**Kick-off: benchtop centrifuge for blood tubes**

Small clinics and practice laboratories spin blood and urine tubes in batches all day. They need a compact centrifuge that one person can carry to a bench and that untrained staff can load safely. It is a mid-priced product: cost matters, but not ahead of safety. We plan 3,000 a year.

**Work**
- 24 capped tubes per run, size 16x100: 15.6 mm across, cap 18 mm, 107 mm overall, up to 20 g filled.
- At least 2,000 g at the tube tips.
- The boundary between cells and serum must lie square to the tube, so that serum can be drawn off without stirring it.

**Place**
- Shut, no more than 500 mm wide, 500 mm deep (cord aside) and 300 mm high. The lid must open under a shelf 750 mm above the bench.
- No more than 18 kg.
- 230 V, 50 Hz, with a detachable cord on an IEC 60320 C14 inlet.

**Safety (IEC 61010-2-020)**
- The lid can't be opened while the rotor turns, and the drive can't run unless the lid is shut and locked. A locked lid withstands a 100 N upward pull at its front edge.
- In a power cut the lid can be released with a tool, but not with bare fingers.
- Fragments of a failed rotor stay inside.
- A badly balanced load stops the run by itself.

**Handling and cleaning**
- One hand opens the lid, which then stays open. Shutting and latching it takes no more than 50 N.
- Tubes do break. Whatever holds the tubes must lift out without tools and survive an autoclave at 121 °C. The chamber is wiped with 70% ethanol, the lid with mild detergent. Spills must not reach the electrics.

Infectious samples will be spun in sealed tubes only. Processes and suppliers are open.

## Design

## What 2,000 g does to a 20 g tube

The level boundary rules out a fixed-angle rotor: the tubes must swing out until they lie along the pull. At 3,500 rpm, 2,000 g needs a tip radius of 146 mm. I take 166 mm, which gives 1.118e-6 × 166 × 3,500² = 2,270 g.

A tube in its steel sleeve weighs about 41 g, with its mass some 125 mm out: 0.041 × 0.125 × 366.5² ≈ 690 N. Two sleeves and their holder pull about 2,000 N. This load sizes the rotor.

## Twenty-four tubes inside 500 mm

| Choice | Option | Result |
|---|---|---|
| Stations | **12 twin holders** | pivots at radius 92, drum 410 across, about 450 deep |
| | 24 single holders | pivots at 122 or more, at least 510 deep; 48 trunnions instead of 24 |
| | 4 buckets of 6 | over 4,100 N each; a lost bucket brings more than twice the energy to the guard |
| Drive | **24 V brushless motor, direct** | 3,500 rpm |
| | two-pole mains motor | under 3,000 rpm; 2,000 g then needs 199 mm radius and some 515 mm depth |
| Guard | **steel bowl inside steel drum** | 15.3 kg in all |
| | added ring, 6 mm thick, 100 high | about 5.5 kg more, over 18 kg |

## Trunnions that let go only at rest

The rotor plate is 4.76 mm thick, with twelve arms 7 mm wide. Two trunnions of 6 mm carry each holder, and the plate's own thickness gives them flats. The holder's keyhole has a 6.3 mm eye and a 5.2 mm throat. The throat passes the flats only when the holder is stood on end; in a run the load pulls the closed side of the eye onto the trunnion.

- Trunnion: 1,000 N × 2.8 mm / 20.5 mm³ ≈ 140 MPa.
- Arm: about 1,930 N / (7 × 4.76 mm²) ≈ 58 MPa with all stations full.

Hardened 420 stainless typically yields above 1,000 MPa, far over both, and resists wear at the pivots. Not shown yet are the arm's bending with a holder on one side only, the holder's own rings and split ears, and fatigue at the notches; I must work these out before release.

Swung out, the sleeves' tips reach radius 169.5 in a bowl of 180, which leaves 10.5 mm. The caps reach inward to radius 59, and the plate's slots run in to 45.

## A rotor that can't be half fitted

The hub centres on a 45° cone, too steep to wedge. A 4 mm pin through cone and shaft drives the hub's slot, and an M10 dome nut holds it down. A hub left standing on the pin sits 11.9 mm high and hides the 9 mm of thread, so the nut can't be started.

Motor and rotor float on three rubber mounts, 120 mm from the axis. If the motor plate sways 1.2 mm it meets a switch, which trips after another 1 mm.

## Keeping the lid down

A steel striker under the handle hooks beneath a roller on a spring-loaded lever. The hook's ledge is an arc about the lever's pivot, so a pull has no leverage to open it. The roller's centre sits 4 mm inside the hook's tip.

I size for 150 N. The hook hangs on a limb 6 mm wide and 1.9 thick: bending and tension add to about 110 MPa, against some 210 MPa yield for 304. The 3 mm roller pin sees 150 × 2.44 / 2.65 ≈ 140 MPa.

The motor's enable line runs through the lid switch and the lock switch in series. A solenoid opens the lock at standstill. In a power cut, the finger of the rotor key goes through a 4.5 mm slot under the panel and pushes the lever's tail.

Two torsion springs balance the lid. Each gives 206,000 × 2.3⁴ / (10.8 × 11.5 × 13) ≈ 3,570 N·mm per turn; wound 105°, the pair gives 2.1 N·m against an estimated 1.8 N·m of lid. At 100° the lid's weight lies behind the hinge and holds it open.

## Air and spills

The rotor draws air through holes at the lid's centre and drives it out through a notch at the back of the top ring. The bowl has no vents, and its neck stands 8 mm above the floor, under a rubber boot. A fan in the base cools motor and supply with separate air.

## Materials and processes at 3,000 a year

| Pieces | Material | Process | What it asks |
|---|---|---|---|
| Drum, bowl | DC01, painted; 304, polished | deep drawing | generous corners, holes pierced afterwards |
| Base, hatch, motor plate, lock frame | galvanised or plated steel | laser, bending | stock gauges, holes clear of bends |
| Striker, latch plate, lever, key | 304 | laser, bending | the same |
| Rotor plate | 420, hardened | laser, milling, ground bore | rounded trunnion roots |
| Holders, 36,000 | 420, hardened | metal injection moulding | similar walls, a flat base for sintering |
| Sleeves, 72,000 | 316 | cold forming | round tip, no undercut |
| Cone, collar; hub | 303; 6061-T6 | turning | fits cut in one chucking |
| Lid; cap; panel | PC; ABS; ABS V0 | injection moulding | even walls, draft |
| Handle, hinge block and leaf | PA6-GF30 | injection moulding | the same |
| Ring, boot, feet, cushions | EPDM | compression moulding | undercuts that strip off the tool |

Motor, supply, inlet, fan, mounts, solenoid, switches, display and fasteners are bought.

## Building it from the base up

1. Fit the base with feet, inlet, supply, fan and mounts; add the motor on its plate, with the cone pinned on.
2. Add the pillars, bowl and boot.
3. Build lock, panel and hinge block onto the drum, lower it and screw it to the pillars. The top ring covers those screws.
4. Plug in the harness and bond the drum through the opening in the base, then close the hatch.
5. Fit rotor, holders and sleeves, then hang the lid.

## Check against the brief

| Target | Verdict |
|---|---|
| 24 tubes, 16x100 | met: 12 × 2 |
| 2,000 g | 2,270 g at the tips at 3,500 rpm; that the 180 W motor holds this speed against the air's drag isn't shown, and the drag has to be worked out |
| Boundary square to tube | met with two like tubes in each holder, which then swings to nearly 90°; a tube alone tilts its holder by about 6° and misses, so the instructions must call for a water-filled tube of like weight beside it; the buyer has yet to agree |
| 500 × 500 × 300 mm shut | met: 410 × about 450 × 255 |
| Opens under 750 mm | met: about 640 at the highest point of its swing |
| 18 kg | met by estimate, 15.3 kg; to be weighed |
| 230 V, C14 | met: 230 V supply behind a C14 inlet |
| Lid interlock | missed: the key can open the lid while the rotor turns, at full speed in a run as well as coasting in a power cut. Before release a block must keep the key off the lever until the rotor has stopped, and then let it through, with or without mains. How it tells standstill in a power cut has to be worked out, and the model doesn't have it. Switches and solenoid lock are designed in, to be tested |
| 100 N pull | hook and pin hold 150 N by calculation; whole lid to be tested |
| Release by tool only | slot 4.5 mm high; to be tested with a test finger |
| Fragments contained | to be tested: a loaded holder carries about ½ × 2,000 N × 0.12 m = 120 J into 0.91 and 1.52 mm of steel; half a burst rotor brings six of them, some 720 J, and the guard must first be calculated for that |
| Stops when unbalanced | trips at 2.2 mm of sway; to be tested |
| One hand opens the lid; it stays open | estimated under 5 N at the handle, to be tested; staying open met at 100° |
| Latching under 50 N | estimated at 10 to 40 N; to be tested |
| Tool-free removal, 121 °C | met: holders, sleeves and cushions lift out; 420, 316 and EPDM withstand it |
| Ethanol; spills | 304 and EPDM suit the wipe, PC the mild detergent. Spills missed: with the lid open, the latch plate's 27 × 9 mm slot lies bare above the lock's switches and the control board. It needs a drained tray over the board, and sealed switches, since the striker must reach one of them through the slot; then spill test to do |
| Mid-priced | not costed |

Weak spots I accept:
- The drive crosses a resonance at an estimated 890 rpm, so that speed is unfit for work.
- The lid stops splashes but no aerosols, and the chamber isn't cooled. Whether that will do when a sealed infectious tube breaks is still a question for the buyer.
- The open lid leans about 95 mm behind the hinge block, so the machine can't stand against a wall.
- The buttons' press fit may work loose; their flanges then keep them behind the panel.

Not accepted, but open: if the burst test fails, bowl or drum must become thicker, and only 2.7 kg is left for a thicker guard.

design.py (build123d, millimetres) builds the pieces and their assembly, and ends with product, the parts list, where each made piece names the folder of its shop programs. Its other words: bodies: what moves as one, the first standing still; joins: how the copies of a body hold; joints: a tree, each at 0 in the pose drawn; after: joints that move first; holds_by: the pair that keeps a setting, or hand, or load; stops: copies that meet at the end of a range; loops: pins that close a linkage; followers: pushed along until they touch; springs: their two ends; cables: drawn only; order: each copy with the way it comes from, and how far; show: about six seconds of the product at work; comes_out: pulls right out; along: threaded on before the wire is fixed; beside: lies by the product; tube: a soft hose that may be pinched shut; bends: pressed aside as the other moves; yearly: how many are made in a year; spec: the ratings, loads, sizes and flows of such a product. Part 1 of 3:

FILE: design.py
"""Benchtop centrifuge with a swing-out rotor: twelve twin holders for 24 tubes, 3,500 rpm, 2,270 g."""
from math import acos, asin, atan2, cos, degrees, hypot, radians, sin, sqrt, tan

from build123d import *


DRAFT, EDGE_BREAK = 1, 0.3
CLEAR_M3, CLEAR_M4, CLEAR_M5, CLEAR_M6 = 3.4, 4.5, 5.5, 6.6

# Housing: heights from the bench, angles from +x
DRUM_R, DRUM_T, DRUM_CORNER, DRUM_Z0, DRUM_Z1, MOUTH_R = 205, 1.52, 12, 26, 217, 160
BOWL_R, BOWL_T, BOWL_CORNER, BOWL_BEND, BOWL_RIM_R = 180, 0.91, 40, 4.5, 193.5
BOWL_Z0, BOWL_Z1, BOWL_HOLE_R, NECK_Z, NECK_RS = 70, DRUM_Z1 - DRUM_T, 56, 78, (77, 65)  # floor and its raised neck
RING_R, RING_MOUTH_R, RING_CREST_R, RING_T, RING_Z0, RING_EDGE_Z = 201, 157.6, 166, 2.8, 214, 222
VENT_ARC, VENT_DEPTH, FLAP_R = 66, 1.2, BOWL_R + 1  # the rotor fans air in under the lid's cap, and out through this notch at the back
FOOT_D, FOOT_SOLE_D, FOOT_H, FOOT_WEB, FOOT_BORE = 29, 25, 27, 7, 14
SPACER_D, SPACER_L = 7, 7
FOOT_R, FOOT_ANGLES = 170, (-65, 30, 115, 210)
BASE_R, BASE_T, BASE_Z0 = 203, 2.66, FOOT_H
BASE_Z1 = BASE_Z0 + BASE_T
PILLAR_D, PILLAR_R, PILLAR_THREAD = 7.938, 189, 10
PILLAR_L = BOWL_Z1 - BOWL_T - BASE_Z1
TAB_Y, TAB_W, TAB_Z1, INLET_W, INLET_H, INLET_Z, INLET_PITCH = 196, 72, 72, 47, 27.5, 52, 58  # IEC 60320 C14 with a screw flange
SUPPLY_X, SUPPLY_SIZE, SUPPLY_PITCH, FUSE, FUSE_D, FUSE_L = 110, (62, 220, 31), 150, (105, -150), 12, 30
FAN, FAN_W, FAN_H, FAN_PITCH = (-100, 80), 80, 25, 71.5
HATCH_X, HATCH_W, HATCH_Y, HATCH_LAP, HATCH_T = -25, 74, -135, 14, 1.52  # to plug the panel in and to bond the drum
STUD_HOLE, BASE_EARTHS, CRADLE_EARTH, DRUM_EARTH = 4, [(50, 150), (-85, -120)], (-80, 0), (-104, 44)  # studs for the mains, and for bonding

# Drive
MOUNT_D, MOUNT_H, MOUNT_R, MOUNT_STUD, MOUNT_DISC = 20, 15, 120, 15, 1.5  # so wide that the drive rocks only above 4,550 rpm
CRADLE_R, CRADLE_ARM, CRADLE_T, CRADLE_Z0, SWAY = 50, (68, 24), 4.76, BASE_Z1 + MOUNT_H, 1.2
MOTOR_D, MOTOR_H, MOTOR_BOLT_R, MOTOR_BOSS, SHAFT_D, SHAFT_L = 90, 68, 32, (40, 5), 10, 22
MOTOR_Z0 = CRADLE_Z0 + CRADLE_T
MOTOR_Z1 = MOTOR_Z0 + MOTOR_H
SHAFT_Z1 = MOTOR_Z1 + SHAFT_L
BOOT_T, BOOT_SQUEEZE, BOOT_LIP, BOOT_HOLE_R, STANDOFF_D, STANDOFF_L = 2.5, 0.4, 7, 0.945 * MOTOR_BOSS[0] / 2, 4.2, 16
CONE_D, CONE_BARREL, CONE_SEAT_L, SEAT_ANGLE, CONE_BORE, CONE_BORE_L = 24, 16, 13, 45, SHAFT_D + 0.02, 15.5  # the seat is too steep to wedge
CONE_Z0, TAPER = SHAFT_Z1 - CONE_BORE_L, 2 * tan(radians(SEAT_ANGLE / 2))
STUD_D, STUD_PITCH, STUD_RELIEF_D, STUD_RELIEF_L, NUT_TURNS = 10, 1.5, 7.7, 3.5, 6
DRIVE_PIN_D, DRIVE_PIN_L, DRIVE_PIN_Z = 4, 32, SHAFT_Z1 - 4.5

# Rotor
STATIONS, ROTOR_R, ROTOR_T, ROTOR_Z, ARM_W, SLOT_ROOT_R, SLOT_W = 12, 98.5, 4.76, 160, 7, 45, 32.6
PIVOT_R, TRUNNION_D, TRUNNION_L, TRUNNION_ROOT, SWING, SWING_SPARE, SWING_BACK = 92, 6, 4.4, 1.2, 90, 10, 13.5
RECESS_W, RECESS_R, RECESS_RAMP = 34.8, PIVOT_R - 5.5, 1.5  # keeps the trunnions' roots out of the holders' eyes
COLLAR_D, COLLAR_T, SPIGOT_D, SLIP, PRESS = 35, 3, 18, 0.03, 0.03
HUB_Z0, HUB_SKIRT_D, HUB_BORE, COLLAR_BORE, HUB_SLOT, SLOT_LEAD = 125, CONE_D + 0.4, 12.5, 10.5, (4.5, 13), 1.5  # a hub that stands on the pin hides the thread
HUB_SCREW_R, HUB_THREAD, HUB_SINK = 13.5, 7, 6.8
HUB_L, NUT_Z = ROTOR_Z - ROTOR_T / 2 - HUB_Z0, ROTOR_Z + ROTOR_T / 2 + COLLAR_T
CONE_L = NUT_Z + NUT_TURNS * STUD_PITCH - CONE_Z0
HOLDER_TOP, HOLDER_DROP, HOLDER_RINGS, HOLDER_HOLE, HOLDER_SEAT, TUBE_PITCH, HOLDER_W = 3, 8, (24, 25.5), 18.8, 0.5, 26, 31.8  # the inner ring, then the outer
EAR_W, EAR_T, EAR_R, EAR_SHOULDER, HOLDER_WINDOW, HOLDER_RIB, EYE_D, THROAT_W = 19, 2.6, 7.5, 6, 16, 4, 6.3, 5.2  # window, rib and keyhole
SLEEVE_BORE, SLEEVE_MOUTH, SLEEVE_T = 17.3, 20.3, 0.5  # 16x100 hole
SLEEVE_DROP, SLEEVE_COLLAR, SLEEVE_FLOOR, CUSHION_T = 77.5, 6, 1.5, 2  # floor and cushion
TUBE_D, TUBE_L, TUBE_CAP_D, TUBE_CAP_TOP = 15.6, 100, 18, 107  # tube 16x100
TUBE_Z = -SLEEVE_DROP + SLEEVE_FLOOR + CUSHION_T

# Lid: heights from its upper face at the rim
LID_R, LID_T, LID_Z, LID_LIP = 198, 4.5, 235, (3, 5.5)
DOME = [(152, 0), (131, 18), (57, 20)]
WELL_R, WELL_Z, CAP_D, CAP_Z0, CAP_Z1, CAP_T = 45, 7, 80, 9.5, 16.5, 2
INTAKE_R, INTAKE_D, INTAKE_COLLAR, CLEAR_ST22 = 22, 14, (18, 3.5), 2.6  # under the cap
HANDLE_W, HANDLE_Y0, HANDLE_Y1, HANDLE_Z0, HANDLE_Z1, HANDLE_T, HANDLE_CORNERS = 78, -218, -172, -13, 4.5, 2.5, (13, 10)
GUARD_W, GUARD_Z0, GUARD_T, GUARD_DEPTH, HANDLE_BOSS = 58, -17, 2, 9, 10
HANDLE_SCREWS, LEAF_SCREWS = [(-20, -184), (20, -184)], [(-72, 170), (0, 186), (72, 170)]
NUT_POCKET_AF, NUT_POCKET_FLOOR = 5.8, 2.1
STRIKER_T, STRIKER_W, STRIKER_Y, STRIKER_Z0, STRIKER_FLANGE, STRIKER_LEAD = 1.9, 26, -212.5, 188, (56, 27, -189.5), (1.5, 11)

# Hinge: a closed block on the drum's back, and a leaf that falls over it like a hood
HINGE_Y, HINGE_Z, HINGE_Z0, HINGE_T, HINGE_DRAFT, BARREL_R, LID_OPEN = 214, 206, 175, 3, 3, 11, 100
LEAF_W, LEAF_FRONT_W, LEAF_FRONT_R, LEAF_SHOULDER_Y, LEAF_T, LEAF_EDGE, LEAF_FALL, LEAF_TAIL, LEAF_FLARE = 210, 170, 166, 180, 4.5, 3, 17, 13, 19
KNUCKLE_R, KNUCKLE_REACH, DECK_Z = 8.5, 26, HINGE_Z + BARREL_R
LEAF_RISE = (BARREL_R - LEAF_TAIL * cos(radians(LID_OPEN + HINGE_DRAFT))) / sin(radians(LID_OPEN + HINGE_DRAFT))  # the tail meets the block's back when the lid is open
LEAF_Z0, LEAF_Y1, LEAF_BROW_R = HINGE_Z + LEAF_RISE - LID_Z, HINGE_Y + LEAF_TAIL, LID_R + 2
HINGE_W = LEAF_W - 2 * (LEAF_T + 0.2 - (HINGE_Z - KNUCKLE_R - HINGE_Z0) * tan(radians(HINGE_DRAFT)))
HINGE_Y1 = HINGE_Y + BARREL_R / cos(radians(HINGE_DRAFT)) + (HINGE_Z - HINGE_Z0) * tan(radians(HINGE_DRAFT))
HINGE_SCREW_ANGLES, HINGE_SCREW_Z = (68, 79, 101, 112), 190
ROD_D, ROD_HOLE, ROD_GROOVE_D, ROD_GROOVE_W, ROD_END, CLIP_X = 7.938, 8.2, 6, 0.75, 1.5, LEAF_W / 2 + 0.5
COIL_WIRE, COIL_R, COIL_PITCH, COIL_TURNS, COIL_PRELOAD = 2.3, 5.75, 2.4, 13, 105
LEG_X, LEG_REACH, LEG_DROP, LEG_SLOT = 92, 17, 22, 3.2  # one leg lifts the leaf through a slot, the other bears inside the block's back

# Front panel: x across, y up from the bench, z out from the drum's face
FRONT = Plane.XZ.offset(DRUM_R)
PANEL_W, PANEL_T, PANEL_Z0, PANEL_Z1, PANEL_LEAN = 149, 2.5, 30, 212, 0.5
PANEL_CROWN, PANEL_SHOULDER, PANEL_FOOT, PANEL_BLEND, PANEL_BROW = 17.5, (57, 16), (78.5, -18), 24, 18
TURRET_W, TURRET_SPREAD, LATCH_T, LATCH_FRONT, LATCH_SLOT = 57, 32, 1.52, 17.5, (27.2, 9)
LATCH_Y = -215.3  # the slot's back edge keeps the striker off the lever
LATCH_SCREWS = [(s * 21, LATCH_Y + 1) for s in (-1, 1)]
BUTTONS, BUTTON_D, BUTTON_FACE, BUTTON_H, BUTTON_T, BUTTON_TRAVEL = [(-41, 191), (41, 191)], 22, 20.5, 6.8, 1.6, 1
BUTTON_PLAY, BUTTON_FLANGE = 0.3, (24, 1)
BUTTON_SEAT = BUTTON_FACE - BUTTON_H + BUTTON_FLANGE[1] + 0.4
FOIL_Y, FOIL_SIZE, FOIL_T, FOIL_Z, KEY_H, SCOOP_L = 94, (76, 62.5), 0.3, 16.2, 0.75, 13
WINDOW, WINDOW_SIZE, LAMP, LAMP_D = (-4, 103), (36, 31), (-31.5, 118.5), 3
PANE, PANE_SIZE, PANE_T = (-9, 103.5), (53, 39), 0.5  # behind the foil
ARROW_KEY, STEP_KEY, SET_KEY, KEY_W, KEY_LENGTHS, KEY_PITCH = (27, 102.5), (-5.5, 74), (26.5, 74), 15, (32, 37), (17, 20)
KEYS = [*((ARROW_KEY[0], ARROW_KEY[1] + s * KEY_PITCH[0] / 2) for s in (1, -1)), *((STEP_KEY[0] + s * KEY_PITCH[1] / 2, STEP_KEY[1]) for s in (-1, 1)), SET_KEY]
KEY_SWITCH_H, KEY_GAP, KEY_HOLE, BOARD_T, BOARD_W, BOARD_YS, BOARD_EARS = 7, 0.25, 10, 1.6, 99, (46, 123, 181, 199), (11, 13.5)
BOARD_Z1 = FOIL_Z + KEY_H - KEY_GAP - KEY_SWITCH_H
BOARD_Z0 = BOARD_Z1 - BOARD_T
BOARD_SCREWS = [(s * 43.5, y) for s in (-1, 1) for y in (52, 118, 173)]
PANEL_SCREWS, PANEL_BOSS, RELEASE, RELEASE_SLOT = [(0, 39.5), (0, 135)], 6, (22.5, 3.75), (23, 4.5)
DISPLAY_SIZE, PUSH_SIZE, PUSH_STEM_D = (42, 37, 4), (8, 8, 3.5), 3.5
HARNESS, HARNESS_PITCH, HARNESS_WINDOW, HEADER_SIZE, HEADER_DEPTH = (-24, 54), 3, 26, (16.15, 7.4, 9.9), 7.4  # Micro-Fit 3.0, 2 x 4
PLUGS, PLUG_PITCH, PLUG_L = {"solenoid": (-47, 162), "lock": (-47, 130), "lid": (47, 162)}, 2, 6.25  # JST PH, facing the lock
LEAD_LOOP = [(6, 10, 0), (-8, 42, -1), (-2, 50, -1), (4, 42, -1), (8, 10, 3)]  # inward and down from the plug, and out from the drum's face

# Lock, in the panel's frame
LOCK_Y, LOCK_T, LOCK_W, LOCK_YS, LOCK_TAB, LOCK_TAB_Z, LOCK_STUD, LOCK_STUD_D = 152, 1.9, 76, (125, 166, 202), 12, 14, (0, 193), 3
WING_Y, WING_W, WING_SPAN = 184, 16, 110
OVERTRAVEL, CLINCH_D, NUT_WINDOW, SWITCH_SETTING = 0.6, 4.2, 11, 1.6
LID_STOP = (-9.5, STRIKER_Z0 - OVERTRAVEL - SPACER_D / 2)
LEVER_T, LEVER_GAP, LEVER_CRANK, LEVER_TAIL, LEVER_SWING, PIVOT_D, PIVOT_L = 2.66, 0.5, 21, [(12, 0), (26, -111)], 8.5, 7, 3.5
LOCK_PIN, LOCK_PIN_D, LOCK_PIN_L, ROLLER_D, ROLLER_L = (-2.5, 50), 3, 11, 5, 6
LOCK_PIN_R, LEVER_Z = hypot(*LOCK_PIN), LOCK_T + LEVER_GAP
SOLENOID_SIZE, SOLENOID_Y, PLUNGER_D, PLUNGER_L, LINK_D = (15, 30, 13), 162, 6, 33.5, 2.5
SOLENOID_SCREWS = [(-32.5, SOLENOID_Y + y) for y in (6, 24)]
CRANK_W, CRANK_END, SPRING_Z, SPRING_D, SPRING_WIRE, SPRING_L, SPRING_FREE, TONGUE = 8, 32, 10.5, 5.5, 0.5, 15, 22.5, 3
SEAT_Y = LOCK_Y - CRANK_W / 2 - SPRING_L
SWITCH_SIZE, SWITCH_HOLES, SWITCH_PIP, PIP_OUT, PIP_TRAVEL, PIP_PRESSED = (27.8, 16.5, 10.3), [(-0.7, -3.4), (21.5, -13.7)], 3.5, 2.5, 2.2, 1.5
LID_SWITCH, LOCK_SWITCH = (10.5, STRIKER_Z0 - PIP_OUT + PIP_PRESSED), (-CRANK_END, LOCK_Y - CRANK_W / 2 - PIP_OUT + PIP_PRESSED)
SWAY_SWITCH = Pos(-MOUNT_R - CRADLE_ARM[1] / 2 - SWAY - PIP_OUT, 0, BASE_Z0 + STANDOFF_L) * Rot(0, 0, -90)
SPANNER_T, SPANNER_W, SPANNER_L, SPANNER_AF, SPANNER_D, SPANNER_CRANK, SPANNER_FINGER = 2.66, 10, 80, 16.3, 27, (20, 30), (3.5, 15)

UP = (Align.CENTER, Align.CENTER, Align.MIN)
DOWN = (Align.CENTER, Align.CENTER, Align.MAX)


def polar(r, angle):
    return r * cos(radians(angle)), r * sin(radians(angle))


def circle_of(r, count, start=0):
    return [polar(r, start + k * 360 / count) for k in range(count)]


def touching(point, r, way):
    """The angle at which a line from point touches a circle about the origin, on the one side or the other."""
    return degrees(atan2(point[1], point[0]) + way * acos(r / hypot(*point)))


def facing(at, way):
    """A place whose z axis points that way."""
    return Plane(at, z_dir=way).location


def radial(r, angle, z):
    """A place round the drum whose z axis points outward."""
    return facing((*polar(r, angle), z), (*polar(1, angle), 0))


FEET, PILLARS, MOUNTS = [polar(FOOT_R, angle) for angle in FOOT_ANGLES], circle_of(PILLAR_R, 4, 45), circle_of(MOUNT_R, 3, 60)
MOTOR_BOLTS, HUB_SCREWS = circle_of(MOTOR_BOLT_R, 4, 45), circle_of(HUB_SCREW_R, 3, 90)
SUPPLY_SCREWS = [(SUPPLY_X, s * SUPPLY_PITCH / 2) for s in (-1, 1)]
STANDOFFS = [tuple((SWAY_SWITCH * Pos(*hole)).position)[:2] for hole in SWITCH_HOLES]
SWITCH_SCREWS = [(at[0] + x, at[1] + y) for at in (LID_SWITCH, LOCK_SWITCH) for x, y in SWITCH_HOLES]
FAN_SCREWS = [(FAN[0] + u * FAN_PITCH / 2, FAN[1] + v * FAN_PITCH / 2) for u in (-1, 1) for v in (-1, 1)]
HATCH_SCREWS = [(HATCH_X + s * (HATCH_W + HATCH_LAP) / 2, HATCH_Y - y) for s in (-1, 1) for y in (0, 45)]
INLET_SCREWS = [(s * INLET_PITCH / 2, 0) for s in (-1, 1)]


def rounded(points, radii, shift=0):
    """Edges through points, with a radius at each corner, shifted to their left."""
    points = [Vector(p) for p in points]
    ways = [(b - a).normalized() for a, b in zip(points, points[1:])]
    lefts = [Vector(-way.Y, way.X) * shift for way in ways]
    edges, at = [], points[0] + lefts[0]
    for k, r in enumerate([*radii, 0]):
        reach = r and r * tan(radians(ways[k].get_angle(ways[k + 1])) / 2)
        end = points[k + 1] - ways[k] * reach + lefts[k]
        if (end - at).length > 1e-6:
            edges.append(Edge.make_line(at, end))
        at = points[k + 1] + ways[k + 1] * reach + lefts[k + 1] if r else end
        if r:
            edges.append(Edge.make_tangent_arc(end, ways[k], at))
    return edges


def between(one, other):
    """The section between two runs of edges."""
    section = Face(Wire([*one, Edge.make_line(one[-1] @ 1, other[-1] @ 1), *other[::-1], Edge.make_line(other[0] @ 0, one[0] @ 0)]))
    return section if section.normal_at().Z > 0 else -section


def wall(points, radii, thickness):
    """The section of an even wall on the left of a line with rounded corners."""
    return between(rounded(points, radii), rounded(points, radii, thickness))


def turned(*outline):
    """A body of revolution about z, from (radius, height) corners."""
    with BuildPart(mode=Mode.PRIVATE) as body:
        with BuildSketch(Plane.XZ):
            Polygon(*outline, align=None)
        revolve(axis=Axis.Z)
    return body.part


# Housing

DRUM_LINE = [(DRUM_R, DRUM_Z0), (DRUM_R, DRUM_Z1), (MOUTH_R, DRUM_Z1)]
BOWL_LINE = [(BOWL_RIM_R, BOWL_Z1), (BOWL_R, BOWL_Z1), (BOWL_R, BOWL_Z0), (NECK_RS[0], BOWL_Z0), (NECK_RS[1], NECK_Z), (BOWL_HOLE_R, NECK_Z)]
BOWL_RADII = (BOWL_BEND, BOWL_CORNER, BOWL_BEND, BOWL_BEND)
BEHIND_PANEL = [*((at, CLEAR_M3) for at in [*PANEL_SCREWS, LOCK_STUD]), ((0, LOCK_Y), CLEAR_M5), (HARNESS, HARNESS_WINDOW), *((at, NUT_WINDOW) for at in [*SWITCH_SCREWS, LID_STOP])]
DRUM_HOLES = [  # angle, height, diameter
    *((degrees(asin(x / DRUM_R)) - 90, z, d) for (x, z), d in BEHIND_PANEL), (*DRUM_EARTH, STUD_HOLE), *((angle, HINGE_SCREW_Z, CLEAR_M4) for angle in HINGE_SCREW_ANGLES)]
DRUM_WINDOW = (INLET_W + 2, INLET_H + 1, 2)  # smaller than the inlet's flange


def make_drum():
    with BuildPart() as drum:
        with BuildSketch(Plane.XZ):
            add(wall(DRUM_LINE, [DRUM_CORNER], DRUM_T))
        revolve(axis=Axis.Z)
        chamfer(drum.edges().group_by(Axis.Z)[0], EDGE_BREAK)
        with Locations(*PILLARS):
            Hole(CLEAR_M4 / 2)
        for angle, z, d in DRUM_HOLES:
            with Locations(radial(DRUM_R, angle, z)):
                Cylinder(d / 2, 10, mode=Mode.SUBTRACT)
        with BuildSketch(Plane.XZ.offset(-DRUM_R)):
            with Locations((0, INLET_Z)):
                RectangleRounded(*DRUM_WINDOW)
        extrude(amount=10, both=True, mode=Mode.SUBTRACT)
    return drum.part


def make_bowl():
    with BuildPart() as bowl:
        with BuildSketch(Plane.XZ):
            add(wall(BOWL_LINE, BOWL_RADII, BOWL_T))
        revolve(axis=Axis.Z)
        with Locations(*PILLARS):
            Hole(CLEAR_M4 / 2)
    return bowl.part


def make_top_ring():
    """A hollow rubber arch that grips the drum's mouth, and hides the screws; the lid lies on its crest, and its flap seals on the bowl."""
    crest, inner = LID_Z - LID_T, RING_MOUTH_R + RING_T
    arch = [(RING_R, RING_Z0), (RING_R, RING_EDGE_Z), (RING_CREST_R, crest), (RING_CREST_R - 3, crest), (RING_MOUTH_R, crest - 3), (RING_MOUTH_R, BOWL_Z1 - RING_T)]
    with BuildPart() as ring:
        with BuildSketch(Plane.XZ):
            add(wall(arch, (4, 6, 6, 5), RING_T))
            with Locations((inner, DRUM_Z1)):  # ledge
                Rectangle(3, 2.5, align=Align.MIN)
            Polygon((inner, BOWL_Z1), (inner, BOWL_Z1 - RING_T), (FLAP_R, BOWL_Z1 - RING_T), (FLAP_R, BOWL_Z1 - 1.5), (inner + 3, BOWL_Z1), align=None)  # flap
            with Locations((DRUM_R - DRUM_CORNER, DRUM_Z1 - DRUM_CORNER)):
                Circle(DRUM_CORNER, mode=Mode.SUBTRACT)
        revolve(axis=Axis.Z)
        with BuildSketch(Plane.XZ.rotated((0, 0, 90 - VENT_ARC / 2))), Locations((RING_CREST_R, crest)):
            Rectangle(30, 2 * VENT_DEPTH)
        revolve(axis=Axis.Z, revolution_arc=VENT_ARC, mode=Mode.SUBTRACT)
    return ring.part


def make_base(brushed=True):
    bend_y = TAB_Y - 2 * BASE_T
    with BuildPart() as base:
        with BuildSketch():
            Circle(BASE_R)
            with Locations((0, bend_y - 2)):
                Rectangle(TAB_W + 6, 20, align=(Align.CENTER, Align.MIN), mode=Mode.SUBTRACT)
                Rectangle(TAB_W, 4)
            with Locations((HATCH_X, HATCH_Y)):
                RectangleRounded(HATCH_W, BASE_R, 6, align=(Align.CENTER, Align.MAX), mode=Mode.SUBTRACT)
            for spots, d in ((PILLARS + FEET, CLEAR_M4), (MOUNTS, CLEAR_M6), (SUPPLY_SCREWS, CLEAR_M3), (STANDOFFS, STANDOFF_D), (BASE_EARTHS, STUD_HOLE),
                             (FAN_SCREWS, CLEAR_M5), ([FUSE], FUSE_D + 0.5), (HATCH_SCREWS, 3)):
                with Locations(*spots):
                    Circle(d / 2, mode=Mode.SUBTRACT)
            with Locations(FAN), GridLocations(0, 8, 1, 9):  # the fan draws air in here
                SlotOverall(60, 4, mode=Mode.SUBTRACT)
            with PolarLocations(50, 20):  # and it leaves under the motor
                SlotOverall(44, 4, mode=Mode.SUBTRACT)
        extrude(amount=BASE_T)
        if brushed:  # the rim and the vents, where hands lift it
            underside = base.faces().sort_by(Axis.Z)[0]
            vents = [edge for wire in underside.inner_wires() if len(wire.edges()) > 1 for edge in wire.edges()]
            chamfer([*vents, *underside.outer_wire().edges().sort_by(SortBy.LENGTH)[-2:]], EDGE_BREAK)
        with BuildSketch(Plane.YZ):  # the inlet's tab
            add(wall([(bend_y, 0), (TAB_Y, 0), (TAB_Y, TAB_Z1 - BASE_Z0)], [2 * BASE_T], BASE_T))
        extrude(amount=TAB_W / 2, both=True)
        with BuildSketch(Plane((0, TAB_Y, INLET_Z - BASE_Z0), (1, 0, 0), (0, -1, 0))):
            Rectangle(INLET_W, INLET_H)
            with Locations(*INLET_SCREWS):
                Circle(3 / 2)
        extrude(amount=BASE_T, mode=Mode.SUBTRACT)
    return base.part


def make_hatch():
    with BuildPart() as hatch:
        with BuildSketch() as outline:
            with Locations((HATCH_X, HATCH_Y + HATCH_LAP)):
                Rectangle(HATCH_W + 2 * HATCH_LAP, BASE_R, align=(Align.CENTER, Align.MAX))
            Circle(BASE_R - 1, mode=Mode.INTERSECT)
            fillet(outline.vertices(), 4)
            with Locations(*HATCH_SCREWS):
                Circle(CLEAR_M3 / 2, mode=Mode.SUBTRACT)
        extrude(amount=HATCH_T)
    return hatch.part


def make_pillar():
    with BuildPart() as pillar:
        Cylinder(PILLAR_D / 2, PILLAR_L, align=UP)
        with Locations((0, 0, PILLAR_L), Rot(180, 0, 0)):
            Hole(4 / 2, PILLAR_THREAD)
            Hole(3.3 / 2, PILLAR_THREAD + 3)
    return pillar.part


def make_foot():
    with BuildPart() as foot:
        Cone(FOOT_SOLE_D / 2, FOOT_D / 2, FOOT_H, align=UP)
        fillet(foot.edges().filter_by(GeomType.CIRCLE).sort_by(Axis.Z)[0], 2)
        Cone(FOOT_BORE / 2 + 0.5, FOOT_BORE / 2, FOOT_H - FOOT_WEB, align=UP, mode=Mode.SUBTRACT)
        Hole(0.97 * SPACER_D / 2)  # grips its spacer
    return foot.part


def make_boot():
    """Covers the motor; it is stretched over the motor's boss, and its lip is sprung down on the bowl's neck."""
    neck, under = BOWL_HOLE_R + BOOT_SQUEEZE - BOOT_T, NECK_Z - BOWL_T
    with BuildPart() as boot:
        with BuildSketch(Plane.XZ):
            add(wall([(BOOT_HOLE_R, MOTOR_Z1 + 1.5), (MOTOR_D / 2 + 2, MOTOR_Z1 + 1.5), (neck, NECK_Z + 6), (neck, under - BOOT_T)], (3, 3), BOOT_T))
            with Locations((BOWL_HOLE_R, under - BOOT_T)):
                Rectangle(3, BOOT_T, align=Align.MIN)
            with Locations((BOWL_HOLE_R, NECK_Z)):
                Polygon((0, 0), (BOOT_LIP, -BOOT_SQUEEZE), (BOOT_LIP, 1), (0, BOOT_T), align=None)
        revolve(axis=Axis.Z)
    return boot.part


# Drive and rotor

def make_motor_plate():
    root, tip = (width / 2 for width in CRADLE_ARM)
    with BuildPart() as plate:
        with BuildSketch():
            Circle(CRADLE_R)
            with PolarLocations(0, 3, 60):
                Polygon((0, -root), (MOUNT_R, -tip), (MOUNT_R, tip), (0, root), align=None)
            with Locations(*MOUNTS):
                Circle(tip)
            for spots, d in ((MOUNTS, CLEAR_M6), (MOTOR_BOLTS, CLEAR_M5), ([CRADLE_EARTH], STUD_HOLE), ([(0, 0)], 20)):
                with Locations(*spots):
                    Circle(d / 2, mode=Mode.SUBTRACT)
        extrude(amount=CRADLE_T)
    return plate.part


CONE_TIP = CONE_BARREL + CONE_SEAT_L
CONE_LINE = [(CONE_D / 2, 0), (CONE_D / 2, CONE_BARREL), ((CONE_D - TAPER * CONE_SEAT_L) / 2, CONE_TIP), (STUD_D / 2, CONE_TIP), (STUD_D / 2, CONE_L - 1.2), (STUD_D / 2 - 1.2, CONE_L)]
CONE_BORE_LINE = [(CONE_BORE / 2 + 0.5, 0), (CONE_BORE / 2, 0.5), (CONE_BORE / 2, CONE_BORE_L)]
HUB_BORE_LINE = [(HUB_SKIRT_D / 2, 0), *((d / 2, CONE_Z0 + CONE_BARREL + (CONE_D - d) / TAPER - HUB_Z0) for d in (HUB_SKIRT_D, HUB_BORE))]
HUB_TOP = HUB_L + ROTOR_T - 0.5


def make_drive_cone():
    """Slides onto the motor's shaft until that bottoms in its bore; a spring pin holds it, and drives the hub."""
    with BuildPart() as cone:
        add(turned((0, CONE_BORE_L), *CONE_BORE_LINE[::-1], *CONE_LINE, (0, CONE_L)))
        with BuildSketch(Plane.XY.offset(CONE_TIP)):  # thread relief
            Circle(STUD_D / 2)
            Circle(STUD_RELIEF_D / 2, mode=Mode.SUBTRACT)
        extrude(amount=STUD_RELIEF_L, mode=Mode.SUBTRACT)
        with Locations(facing((0, 0, DRIVE_PIN_Z - CONE_Z0), (1, 0, 0))):
            Hole(DRIVE_PIN_D / 2)
    return cone.part


def make_hub():
    spigot = (SPIGOT_D - SLIP) / 2
    with BuildPart() as hub:
        add(turned(*HUB_BORE_LINE, (HUB_BORE / 2, HUB_TOP), (spigot - 0.3, HUB_TOP), (spigot, HUB_TOP - 0.6), (spigot, HUB_L), (COLLAR_D / 2, HUB_L), (COLLAR_D / 2, 0)))
        with BuildSketch(Plane.YZ):  # takes the drive pin
            Rectangle(*HUB_SLOT, align=(Align.CENTER, Align.MIN))
            Trapezoid(HUB_SLOT[0] + 2 * SLOT_LEAD, SLOT_LEAD, 45, align=(Align.CENTER, Align.MIN))
        extrude(amount=COLLAR_D, both=True, mode=Mode.SUBTRACT)
        with Locations(*((x, y, HUB_L) for x, y in HUB_SCREWS)):
            Cylinder(3 / 2, HUB_THREAD, align=DOWN, mode=Mode.SUBTRACT)
            Cylinder(2.5 / 2, HUB_THREAD + 2, align=DOWN, mode=Mode.SUBTRACT)
    return hub.part


def make_collar():
    """The nut clamps it over the hub's screws, so that they can't back out."""
    with BuildPart() as collar:
        Cylinder(COLLAR_D / 2, COLLAR_T, align=UP)
        chamfer(collar.edges().filter_by(GeomType.CIRCLE).sort_by(Axis.Z)[-1], 0.5)
        Hole(COLLAR_BORE / 2)
    return collar.part


def rotor_outline():
    """A disc with a slot for each holder, between arms of even width that flare at their tips."""
    half = radians(180 / STATIONS)
    centre = (SLOT_ROOT_R - ARM_W / 2) / (1 - sin(half))
    root, flare = centre - SLOT_ROOT_R, (SLOT_W / 2 + ARM_W / 2 / cos(half)) / tan(half)
    touch = (centre - root * sin(half), root * cos(half))
    with BuildSketch(mode=Mode.PRIVATE) as slot:
        with BuildLine():
            for s in (-1, 1):
                side = FilletPolyline((touch[0], s * touch[1]), (flare, s * SLOT_W / 2), (RECESS_R - RECESS_RAMP, s * SLOT_W / 2), radius=20)
                Polyline(side @ 1, (RECESS_R, s * RECESS_W / 2), (ROTOR_R, s * RECESS_W / 2), (ROTOR_R, 0))
            ThreePointArc(touch, (SLOT_ROOT_R, 0), (touch[0], -touch[1]))
        make_face()
    with BuildSketch(mode=Mode.PRIVATE) as outline:
        Circle(ROTOR_R)
        with PolarLocations(0, STATIONS):
            add(slot.sketch, mode=Mode.SUBTRACT)
    return outline.sketch


def make_rotor_plate():
    r = TRUNNION_D / 2
    with BuildPart() as trunnions:
        with BuildSketch():
            with Locations((0, RECESS_W / 2 + 1)):
                Rectangle(r, TRUNNION_L + 1, align=(Align.MIN, Align.MAX))
                Rectangle(r + 0.8 * TRUNNION_ROOT, TRUNNION_ROOT + 0.9, align=(Align.MIN, Align.MAX))
            with Locations((r + TRUNNION_ROOT, RECESS_W / 2 - TRUNNION_ROOT + 0.1)):  # root radius
                Circle(TRUNNION_ROOT, mode=Mode.SUBTRACT)
        revolve(axis=Axis.Y)
        Box(SLOT_W, 2 * SLOT_W, ROTOR_T, mode=Mode.INTERSECT)
        mirror(about=Plane.XZ)
    with BuildPart() as plate:
        extrude(rotor_outline(), amount=ROTOR_T / 2, both=True)
        with PolarLocations(PIVOT_R, STATIONS):
            add(trunnions.part)
        Hole(SPIGOT_D / 2)
        with Locations(*((x, y, ROTOR_T / 2) for x, y in HUB_SCREWS)):
            CounterSinkHole(CLEAR_M3 / 2, HUB_SINK / 2, counter_sink_angle=90)
    return plate.part


def keyhole():
    """Its throat passes the trunnion's flats when the empty holder is stood on end; hanging or swung out, its load pulls the closed side of the eye onto the trunnion."""
    with BuildSketch(mode=Mode.PRIVATE) as hole:
        Circle(EYE_D / 2)
        Rectangle(THROAT_W, HOLDER_DROP, align=(Align.CENTER, Align.MAX))
    return hole.sketch


def make_holder():
    """Two deep rings between two ears, for sleeves that pull 700 N each at top speed; the origin lies on its pivot.
    Its weight lies under the pivot and toward the outer ring, so an empty holder hangs tilted, and its sleeves pull it level."""
    with BuildPart() as holder:
        with BuildSketch(Plane.XY.offset(-HOLDER_DROP)) as plan:
            Rectangle(EAR_W + 2 * EAR_SHOULDER, HOLDER_W)
            chamfer(plan.vertices(), EAR_SHOULDER)
            Rectangle(HOLDER_WINDOW, HOLDER_W - 2 * EAR_T, mode=Mode.SUBTRACT)
            Rectangle(TUBE_PITCH, HOLDER_RIB)
            for s, d in zip((-1, 1), HOLDER_RINGS):
                with Locations((s * TUBE_PITCH / 2, 0)):
                    Circle(d / 2)
            fillet(plan.vertices().filter_by(lambda v: abs(v.X) > EAR_W / 2 - 1 and abs(v.Y) > 1), 2.5)
            fillet([v for window in plan.face().inner_wires() for v in window.vertices()], 0.7)
        extrude(amount=HOLDER_DROP + EAR_R + 1, taper=DRAFT / 2)
        with Locations((0, 0, HOLDER_TOP)):
            Box(3 * TUBE_PITCH, HOLDER_W - 2 * EAR_T, EAR_R, align=UP, mode=Mode.SUBTRACT)
        with BuildSketch(Plane.XZ) as side:
            with Locations((0, HOLDER_TOP)):
                Rectangle(3 * TUBE_PITCH, HOLDER_TOP + HOLDER_DROP, align=(Align.CENTER, Align.MAX))
            Circle(EAR_R)
            fillet(side.vertices().filter_by(lambda v: abs(v.X) < EAR_R), 2)
        extrude(amount=HOLDER_W, both=True, mode=Mode.INTERSECT)
        for s in (-1, 1):
            with BuildSketch(Plane.XZ.offset(s * HOLDER_W / 2)):
                add(keyhole())
            extrude(amount=EAR_T + 0.5, both=True, mode=Mode.SUBTRACT)
        with Locations((0, 0, HOLDER_TOP)), GridLocations(TUBE_PITCH, 0, 2, 1):  # drafted bores, with seats for the sleeves' shoulders
            Cone(HOLDER_HOLE / 2 + 0.1, HOLDER_HOLE / 2, HOLDER_TOP + HOLDER_DROP, align=DOWN, mode=Mode.SUBTRACT)
            Cone(HOLDER_HOLE / 2 - HOLDER_SEAT, HOLDER_HOLE / 2 + HOLDER_SEAT, 2 * HOLDER_SEAT, align=DOWN, mode=Mode.SUBTRACT)
    return holder.part


SLEEVE_R = SLEEVE_BORE / 2 + SLEEVE_T
SLEEVE_STEP, SHOULDER_Z = (SLEEVE_MOUTH - SLEEVE_BORE) / 2, HOLDER_TOP - (HOLDER_HOLE / 2 + HOLDER_SEAT - SLEEVE_R)
SLEEVE_LINE = [(SLEEVE_R, SHOULDER_Z), (SLEEVE_R + SLEEVE_STEP, SHOULDER_Z + SLEEVE_STEP), (SLEEVE_R + SLEEVE_STEP, HOLDER_TOP + SLEEVE_COLLAR)]


def sleeve_skin(tip, inset):
    return rounded([(0, tip), (SLEEVE_R, tip), *SLEEVE_LINE], (SLEEVE_R, 0.9, 1.4), inset)


SLEEVE_SKINS = sleeve_skin(-SLEEVE_DROP, 0), sleeve_skin(-SLEEVE_DROP + SLEEVE_FLOOR - SLEEVE_T, SLEEVE_T)


def make_sleeve():
    """A thin, ironed wall on a thicker round floor, with a widened mouth."""
    with BuildPart() as sleeve:
        with BuildSketch(Plane.XZ):
            add(between(*SLEEVE_SKINS))
        revolve(axis=Axis.Z)
    return sleeve.part


def make_cushion():
    r = SLEEVE_BORE / 2
    with BuildPart() as cushion:
        with BuildSketch(Plane.XZ):
            with Locations((0, r)):
                Circle(r)
            with Locations((0, CUSHION_T + TUBE_D / 2)):
                Circle(TUBE_D / 2, mode=Mode.SUBTRACT)
            Rectangle(r, r, align=Align.MIN, mode=Mode.INTERSECT)
        revolve(axis=Axis.Z)
    return cushion.part


# Lid and hinge

LID_LINE = [(LID_R, 0), *DOME, (WELL_R, WELL_Z), (0, WELL_Z)]
CAP_Z, INTAKES = LID_Z + WELL_Z, circle_of(INTAKE_R, 4, 45)


def make_lid():
    lip_w, lip_h = LID_LIP
    with BuildPart() as lid:
        with BuildSketch(Plane.XZ) as section:
            add(wall(LID_LINE, (6, 25, 10, 3), LID_T))
            with Locations((LID_R, -LID_T)):  # skirt, which closes down on the top ring
                Polygon((0, 0), (-lip_w, 0), (0.5 - lip_w, -lip_h), (0, -lip_h), align=None)
            fillet(section.vertices().sort_by_distance((LID_R - lip_w, -LID_T))[0], 1.5)
            Polygon((LID_R, -LID_T - lip_h), (LID_R, 0), (LID_R - 0.3, 0), align=None, mode=Mode.SUBTRACT)  # draft
        revolve(axis=Axis.Z)
        with BuildSketch(Plane.XY.offset(WELL_Z)), Locations(*INTAKES):  # collars keep a spill in the well
            Circle(INTAKE_COLLAR[0] / 2)
        extrude(amount=INTAKE_COLLAR[1], taper=2 * DRAFT)
        for spots, d in ((HANDLE_SCREWS + LEAF_SCREWS, CLEAR_M3), ([(0, 0)], CLEAR_ST22), (INTAKES, INTAKE_D)):
            with Locations(*spots):
                Hole(d / 2)
    return lid.part


def make_lid_cap():
    """A ribbed dish that stands in the lid's well, and keeps fingers from the air intakes."""
    rim, top = CAP_Z0 - WELL_Z, CAP_Z1 - WELL_Z
    with BuildPart() as cap:
        with BuildSketch(Plane.XZ):
            add(wall([(CAP_D / 2, rim), (CAP_D / 2 - 0.3, top - 1), (CAP_D / 4, top), (0, top)], (4, 60), CAP_T))
        revolve(axis=Axis.Z)
        with BuildSketch(Plane.XY.offset(top - CAP_T / 2 - 0.5)):
            Circle(2.6)
            for angle in (0, 90):
                Rectangle(CAP_D * 0.7, 1.3, rotation=angle)
        extrude(amount=CAP_T / 2 + 0.5 - top, taper=DRAFT / 2)
        Cylinder(1.75 / 2, top - CAP_T, align=UP, mode=Mode.SUBTRACT)
    return cap.part


def nut_pockets(spots, top):
    """Holes for the lid's screws, under hexagonal pockets that hold their nuts."""
    with BuildPart(mode=Mode.PRIVATE) as pockets:
        with BuildSketch(Plane.XY.offset(NUT_POCKET_FLOOR)), Locations(*spots):
            RegularPolygon(NUT_POCKET_AF / 2, 6, major_radius=False)
        extrude(amount=top)
        with Locations(*spots):
            Cylinder(CLEAR_M3 / 2, 2 * top)
    return pockets.part


def handle_body(inset):
    with BuildPart(mode=Mode.PRIVATE) as body:
        with BuildSketch(Plane.XY.offset(HANDLE_Z0)) as plan:
            with Locations((0, (HANDLE_Y0 + HANDLE_Y1) / 2)):
                Rectangle(HANDLE_W - 2 * inset, HANDLE_Y1 - HANDLE_Y0 - 2 * inset)
            for end, r in zip((0, -1), HANDLE_CORNERS):
                fillet(plan.vertices().group_by(Axis.Y)[end], r - inset)
        extrude(amount=HANDLE_Z1 - HANDLE_Z0 - inset * (HANDLE_Z1 - STRIKER_T) / HANDLE_T, taper=DRAFT)
        fillet(body.edges().group_by(Axis.Z)[-1], 3.5 - inset)
    return body.part


def lid_room(flare=9):
    """What handle and hinge leaf leave free for the lid's rim and the top ring."""
    return turned((0, 0), (LID_R + 0.5, 0), (LID_R + 0.5 + flare, 2 * HANDLE_Z0), (0, 2 * HANDLE_Z0))


def make_handle():
    guard_y = HANDLE_Y0 + HANDLE_T - 0.5
    with BuildPart() as handle:
        add(handle_body(0))
        add(handle_body(HANDLE_T), mode=Mode.SUBTRACT)
        add(lid_room(), mode=Mode.SUBTRACT)
        with BuildSketch(Plane.XY.offset(STRIKER_T)):  # guard round the striker
            with Locations((0, guard_y)):
                RectangleRounded(GUARD_W, 2 * GUARD_DEPTH, 2.5, align=(Align.CENTER, Align.MIN))
            with Locations((0, guard_y + GUARD_T)):
                RectangleRounded(GUARD_W - 2 * GUARD_T, 2 * GUARD_DEPTH, 0.8, align=(Align.CENTER, Align.MIN), mode=Mode.SUBTRACT)
            split(bisect_by=Plane.XZ.offset(-guard_y - GUARD_DEPTH), keep=Keep.TOP)
        extrude(amount=GUARD_Z0 - STRIKER_T, taper=DRAFT / 2)
        with Locations(*HANDLE_SCREWS):
            Cylinder(HANDLE_BOSS / 2, STRIKER_T, align=UP)
        add(nut_pockets(HANDLE_SCREWS, HANDLE_Z1), mode=Mode.SUBTRACT)
    return handle.part


def make_striker():
    """Its tapered blade finds the latch plate's slot, and its slanted mouth pushes the roller aside; the hook's ledge is an arc about the lever's pivot."""
    front, bottom, pivot = STRIKER_Y - STRIKER_T / 2, STRIKER_Z0 - LID_Z, LOCK_Y - LID_Z
    flange_w, flange_l, flange_y = STRIKER_FLANGE
    ledge, (lead_w, lead_l) = LOCK_PIN_R - ROLLER_D / 2 - 0.1, STRIKER_LEAD
    heel, tip = ((x, pivot + sqrt(ledge**2 - x**2)) for x in (-7, 1.5))
    with BuildPart() as striker:
        with BuildSketch(Plane.YZ):
            add(wall([(flange_y, STRIKER_T), (front, STRIKER_T), (front, bottom)], [2 * STRIKER_T], STRIKER_T))
        extrude(amount=STRIKER_W / 2, both=True)
        with BuildSketch():  # flange
            with Locations((0, flange_y)):
                RectangleRounded(flange_w, flange_l, 8)
            with Locations(*HANDLE_SCREWS):
                Circle(HANDLE_BOSS / 2 + 0.15, mode=Mode.SUBTRACT)
        extrude(amount=STRIKER_T)
        with BuildSketch(Plane.XZ.offset(-front)):
            with BuildLine():
                add(rounded([heel, (heel[0], heel[1] + 3), (1.5, bottom + 26), (8.3, bottom + 26), (8.3, bottom)], (2, 4, 4)))
                Polyline((8.3, bottom), (-7, bottom), (tip[0], tip[1] - 1.5), tip)
                RadiusArc(heel, tip, ledge)
            make_face()
            for s in (-1, 1):
                Polygon((s * STRIKER_W / 2, bottom), (s * STRIKER_W / 2, bottom + lead_l), (s * (STRIKER_W / 2 - lead_w), bottom), align=None)
        extrude(amount=-STRIKER_T, mode=Mode.SUBTRACT)
    return striker.part


def knuckle():
    """The leaf's right side wall, drawn down round the hinge's axis."""
    with BuildPart(mode=Mode.PRIVATE) as lug:
        with BuildSketch(Plane.YZ):
            with BuildLine():
                ends = [(-KNUCKLE_REACH, LEAF_RISE), (KNUCKLE_R + 0.3, LEAF_RISE)]
                touch = [polar(KNUCKLE_R, touching(end, KNUCKLE_R, way)) for end, way in zip(ends, (1, -1))]
                Polyline(touch[0], *ends, touch[1])
                ThreePointArc(touch[0], (0, -KNUCKLE_R), touch[1])
            make_face()
        extrude(amount=LEAF_T, both=True)
        with BuildSketch(Plane.XY.offset(LEAF_RISE)):
            Rectangle(LEAF_T, 100)
        extrude(amount=-2 * LEAF_RISE, taper=DRAFT / 2, mode=Mode.INTERSECT)
    return Pos((LEAF_W - LEAF_T) / 2, HINGE_Y, HINGE_Z - LID_Z) * lug.part


def leaf_body(inset):
    """Flat on the lid's brim; beyond the rim it falls away as a cone, so that it stays behind the dome."""
    half = [(LEAF_W / 2, LEAF_Y1), (LEAF_W / 2, LEAF_SHOULDER_Y), (LEAF_FRONT_W / 2, sqrt(LEAF_FRONT_R**2 - LEAF_FRONT_W**2 / 4))]
    top = LEAF_T - inset
    with BuildPart(mode=Mode.PRIVATE) as body:
        with BuildSketch(Plane.XY.offset(LEAF_Z0)) as plan:
            Polygon(*half[::-1], *((-x, y) for x, y in half), align=None)
            Circle(LEAF_FRONT_R, mode=Mode.SUBTRACT)
            offset(amount=-inset, kind=Kind.INTERSECTION)
            fillet(plan.vertices().group_by(Axis.Y)[-1], 2.5 if inset else 4)
            fillet(plan.vertices().filter_by(lambda v: v.Y < HINGE_Y and abs(v.X) > 1), 9)
        extrude(amount=2 * LEAF_T - LEAF_Z0, taper=DRAFT)
        with BuildSketch(Plane.XZ):
            add(wall([(0, top), (LEAF_BROW_R, top), (LEAF_BROW_R + 80, top - 80 * tan(radians(LEAF_FALL)))], [15 + top], 40))
        revolve(axis=Axis.Z, mode=Mode.SUBTRACT)
        fillet(body.faces().filter_by(lambda face: face.normal_at().Z > 0.5).edges() & body.faces().filter_by(lambda face: abs(face.normal_at().Z) < 0.5).edges(), 2 if inset else LEAF_EDGE)
    return body.part


def make_hinge_leaf(drilled=True):
    with BuildPart() as leaf:
        add(leaf_body(0))
        add(leaf_body(LEAF_T), mode=Mode.SUBTRACT)
        add(lid_room(LEAF_FLARE), mode=Mode.SUBTRACT)
        add([knuckle(), knuckle().mirror(Plane.YZ)])
        add(nut_pockets(LEAF_SCREWS, LEAF_T), mode=Mode.SUBTRACT)
        if drilled:
            with Locations(facing((0, HINGE_Y, HINGE_Z - LID_Z), (1, 0, 0))):
                Hole(ROD_HOLE / 2)
    return leaf.part


def hinge_seat():
    """What the hinge base leaves free for the drum; its deck reaches over the drum's corner to the top ring."""
    bottom = HINGE_Z0 - DECK_Z
    with BuildPart(mode=Mode.PRIVATE) as seat:
        add(turned((0, bottom), (DRUM_R, bottom), (DRUM_R, -HINGE_T), (RING_R + 0.5, -HINGE_T), (RING_R + 0.5, 0), (0, 0)))
        fillet(seat.edges().filter_by(GeomType.CIRCLE).group_by(SortBy.RADIUS)[-1].sort_by(Axis.Z)[-1], HINGE_T / 2)
    return seat.part


def hinge_box(inset):
    bottom = HINGE_Z0 - DECK_Z
    with BuildPart(mode=Mode.PRIVATE) as box:
        with BuildSketch(Plane.XY.offset(bottom)), Locations((0, HINGE_Y1 - inset)):
            Rectangle(HINGE_W - 2 * inset, 80, align=(Align.CENTER, Align.MAX))
        extrude(amount=-bottom - inset, taper=HINGE_DRAFT)
        fillet(box.edges().group_by(Axis.Z)[-1].sort_by(Axis.Y)[-1], BARREL_R - inset)
        if inset:
            add(turned((0, bottom), (DRUM_R + inset, bottom), (DRUM_R + 1.17 * inset, 0), (0, 0)), mode=Mode.SUBTRACT)
        fillet(box.edges().filter_by(Axis.X, reverse=True).filter_by(lambda e: e.center().Z > bottom + 1 and e.center().Y > MOUTH_R), 1.5 * HINGE_T - inset)
    return box.part


def make_hinge_base(drilled=True):
    """A hollow block on the drum's back, with its deck at z = 0; it shuts in rod and springs, and its back stops the open lid."""
    with BuildPart() as base:
        add(hinge_box(0))
        add([hinge_box(HINGE_T), hinge_seat()], mode=Mode.SUBTRACT)
        with BuildSketch(Plane.XY.offset(-BARREL_R - 2 * COIL_WIRE)), Locations(*((s * LEG_X, HINGE_Y) for s in (-1, 1))):
            SlotCenterToCenter(2 * (LEG_REACH + 1), LEG_SLOT, rotation=90)
        extrude(amount=2 * BARREL_R, taper=-DRAFT, mode=Mode.SUBTRACT)
        if drilled:
            with Locations(facing((0, HINGE_Y, -BARREL_R), (1, 0, 0))):
                Hole(ROD_HOLE / 2)
            with Locations(*(radial(DRUM_R, angle, HINGE_SCREW_Z - DECK_Z) for angle in HINGE_SCREW_ANGLES)):
                Cylinder(CLEAR_M4 / 2, 3 * HINGE_T, mode=Mode.SUBTRACT)
    return base.part


ROD_L = 2 * (CLIP_X + ROD_GROOVE_W + ROD_END)


def make_hinge_rod():
    with BuildPart() as rod:
        Cylinder(ROD_D / 2, ROD_L)
        chamfer(rod.edges().filter_by(GeomType.CIRCLE), 0.5)
        with BuildSketch(Plane.XY.offset(CLIP_X), Plane.YX.offset(CLIP_X)):
            Circle(ROD_D)
            Circle(ROD_GROOVE_D / 2, mode=Mode.SUBTRACT)
        extrude(amount=ROD_GROOVE_W, mode=Mode.SUBTRACT)
    return rod.part


LEG_ENDS = [  # y and z from the hinge's axis: in the block, then under the leaf
    (HINGE_Y1 - HINGE_Y - HINGE_T - (HINGE_Z - LEG_DROP - HINGE_Z0) * tan(radians(HINGE_DRAFT)) - COIL_WIRE / 2, -LEG_DROP),
    (-LEG_REACH, LID_Z - HINGE_Z - (hypot(LEG_X, HINGE_Y - LEG_REACH) - LEAF_BROW_R) * tan(radians(LEAF_FALL)) - 0.47 * COIL_WIRE)]

LEG_ANGLES = [touching(end, COIL_R, way) for end, way in zip(LEG_ENDS, (1, -1))]
COIL_WRAP = 360 * COIL_TURNS + LEG_ANGLES[1] - LEG_ANGLES[0]
COIL_L = COIL_PITCH * COIL_WRAP / 360


def spring_legs(hand):
    """Root and tip of each leg; hand is 1 for the right-hand spring, -1 for the left."""
    return [(Vector(*polar(COIL_R, angle), z), Vector(*end, z)) for angle, end, z in zip(LEG_ANGLES, LEG_ENDS, (-hand * COIL_L / 2, hand * COIL_L / 2))]


def make_hinge_spring(hand=1):
    with BuildPart() as spring:
        Cylinder(COIL_R + COIL_WIRE / 2 + 0.05, COIL_L + COIL_WIRE + 0.1, rotation=(0, 0, 180))
        Hole(COIL_R - COIL_WIRE / 2 - 0.05)
        for root, tip in spring_legs(hand):
            with Locations(facing(root, tip - root)):
                Cylinder(COIL_WIRE / 2, (tip - root).length, align=UP)
    return spring.part


# Front panel, controls and lock

TURRET_TOP = Plane((0, PANEL_Z1, -8), z_dir=(0, 1, tan(radians(DRAFT))))
PANEL_SOLE = Plane((0, PANEL_Z0, -14), z_dir=(0, 1, -tan(radians(3))))
SEAT_BACK = FOIL_Z - 2.2


def drum_room():
    """The drum as a solid, in the panel's frame."""
    with BuildPart(mode=Mode.PRIVATE) as drum:
        Cylinder(DRUM_R, DRUM_Z1, align=UP, rotation=(0, 0, 90))
        fillet(drum.edges().sort_by(Axis.Z)[-1], DRUM_CORNER)
    return FRONT.location.inverse() * drum.part


def panel_body(inset):
    """A bowed front with sloping sides, a brow that falls from the drum, and a turret for the latch plate."""
    (sx, sz), (fx, fz) = PANEL_SHOULDER, PANEL_FOOT
    plan_plane = Plane.XZ.rotated((PANEL_LEAN, 0, 0))
    with BuildPart(mode=Mode.PRIVATE) as prism:
        with BuildSketch(plan_plane) as plan:
            with BuildLine():
                ThreePointArc((-sx, sz), (0, PANEL_CROWN), (sx, sz))
                Polyline((sx, sz), (fx, fz), (-fx, fz), (-sx, sz))
            make_face()
            fillet(plan.vertices().group_by(Axis.Y)[-1], PANEL_BLEND)
            offset(amount=-inset, kind=Kind.INTERSECTION)
        extrude(amount=-LID_Z)
    with BuildPart(mode=Mode.PRIVATE) as turret:
        with BuildSketch(Plane.XZ.offset(-PANEL_Z1 + 20)):
            with Locations((0, 20)):
                Trapezoid(TURRET_W + 2 * 30 * tan(radians(TURRET_SPREAD)) - 2.4 * inset, 30, 90 - TURRET_SPREAD, align=(Align.CENTER, Align.MAX))
        extrude(amount=-30)
        add(prism.part, mode=Mode.INTERSECT)
        fillet(turret.edges().filter_by(lambda e: e.length > 25 and e.center().Z > 10 and abs(e.center().X) > 1), 7 - inset)
        split(bisect_by=TURRET_TOP.offset(inset), keep=Keep.BOTTOM)
    slope, brow = tan(radians(PANEL_BROW)), PANEL_Z1 - 0.8 - inset / cos(radians(PANEL_BROW))
    with BuildPart(mode=Mode.PRIVATE) as body:
        add(prism.part)
        cone = turned((0, 0), (DRUM_R + 40, 0), (DRUM_R + 40, brow - 40 * slope), (0, brow + DRUM_R * slope))
        add(FRONT.location.inverse() * Rot(0, 0, 90) * cone, mode=Mode.INTERSECT)
        split(bisect_by=PANEL_SOLE.offset(inset))
        for end, r in ((-1, 6), (0, 3)):
            fillet(body.faces().sort_by(Axis.Y)[end].edges().filter_by(lambda e: e.center().Z > -12), r - inset)
        add(turret.part)
    return body.part


def keypad_recess():
    """The foil's flat seat, with a scoop above it."""
    w, h = (size / 2 + 0.5 for size in FOIL_SIZE)
    with BuildPart(mode=Mode.PRIVATE) as recess:
        with BuildSketch(Plane.XY.offset(FOIL_Z)), Locations((0, FOIL_Y)):
            RectangleRounded(2 * w, 2 * h, 1.5)
        with BuildSketch(Plane.XY.offset(FOIL_Z + 3)), Locations((0, FOIL_Y + SCOOP_L / 2)):
            RectangleRounded(2 * w + 5, 2 * h + SCOOP_L + 5, 4)
        loft()
    return recess.part


def button_seats():
    with BuildPart(mode=Mode.PRIVATE) as seats:
        with BuildSketch(Plane.XY.offset(BUTTON_SEAT)), Locations(*BUTTONS):
            Circle(BUTTON_FLANGE[0] / 2 + BUTTON_PLAY)
        extrude(amount=-4, taper=-DRAFT)
    return seats.part


def release_slot():
    with BuildPart(mode=Mode.PRIVATE) as slot:
        with BuildSketch(Plane.XZ.offset(PANEL_Z0)), Locations(RELEASE):
            RectangleRounded(*RELEASE_SLOT, 1)
        extrude(amount=-2 * (PANEL_Z0 + PANEL_T))
    return slot.part


def make_panel():
    low, high = (FOIL_Y + s * (FOIL_SIZE[1] / 2 + 3) for s in (-1, 1))
    with BuildPart() as panel:
        add(panel_body(0))
        add(panel_body(PANEL_T), mode=Mode.SUBTRACT)
        with BuildSketch(Plane.YZ):  # backs the recess and its scoop
            Polygon((low, SEAT_BACK), (high - 2, SEAT_BACK), (high + 8, SEAT_BACK + 2.5), (low, SEAT_BACK + 2.5), align=None)
        extrude(amount=FOIL_SIZE[0] / 2 + 1.5, both=True)
        for spots, d, pilot, end, deep in ((BOARD_SCREWS, 5, 1.8, BOARD_Z1, 5.6), (PANEL_SCREWS, PANEL_BOSS, 2.4, -0.1, 14.5)):  # bosses
            for x, y in spots:
                with Locations((x, y, end)):
                    Cone(d / 2, d / 2 + 0.15, PANEL_CROWN - 1.5 + y * tan(radians(PANEL_LEAN)) - end, align=UP)
                    Cone(pilot / 2, pilot / 2 - deep / 100, deep, align=UP, mode=Mode.SUBTRACT)
        add(keypad_recess(), mode=Mode.SUBTRACT)
        with BuildSketch(Plane.XY.offset(FOIL_Z)), Locations(PANE):
            RectangleRounded(*(size + 0.4 for size in PANE_SIZE), 1.2)
        extrude(amount=-PANE_T, mode=Mode.SUBTRACT)
        with BuildSketch(Plane.XY.offset(BOARD_Z1 + 1)):
            with Locations(WINDOW):
                RectangleRounded(*WINDOW_SIZE, 1)
            for spots, d in ((KEYS, KEY_HOLE), ([LAMP], LAMP_D), (BUTTONS, BUTTON_D + 2 * BUTTON_PLAY)):
                with Locations(*spots):
                    Circle(d / 2)
        extrude(amount=12, taper=-DRAFT, mode=Mode.SUBTRACT)
        add(button_seats(), mode=Mode.SUBTRACT)
        add(release_slot(), mode=Mode.SUBTRACT)
        with BuildSketch(Plane.XY.offset(-20)):
            Rectangle(PANEL_W + 0.2, 4 * DRUM_Z1)
        extrude(amount=50, taper=DRAFT / 2, mode=Mode.INTERSECT)
        add(drum_room(), mode=Mode.SUBTRACT)
    return panel.part
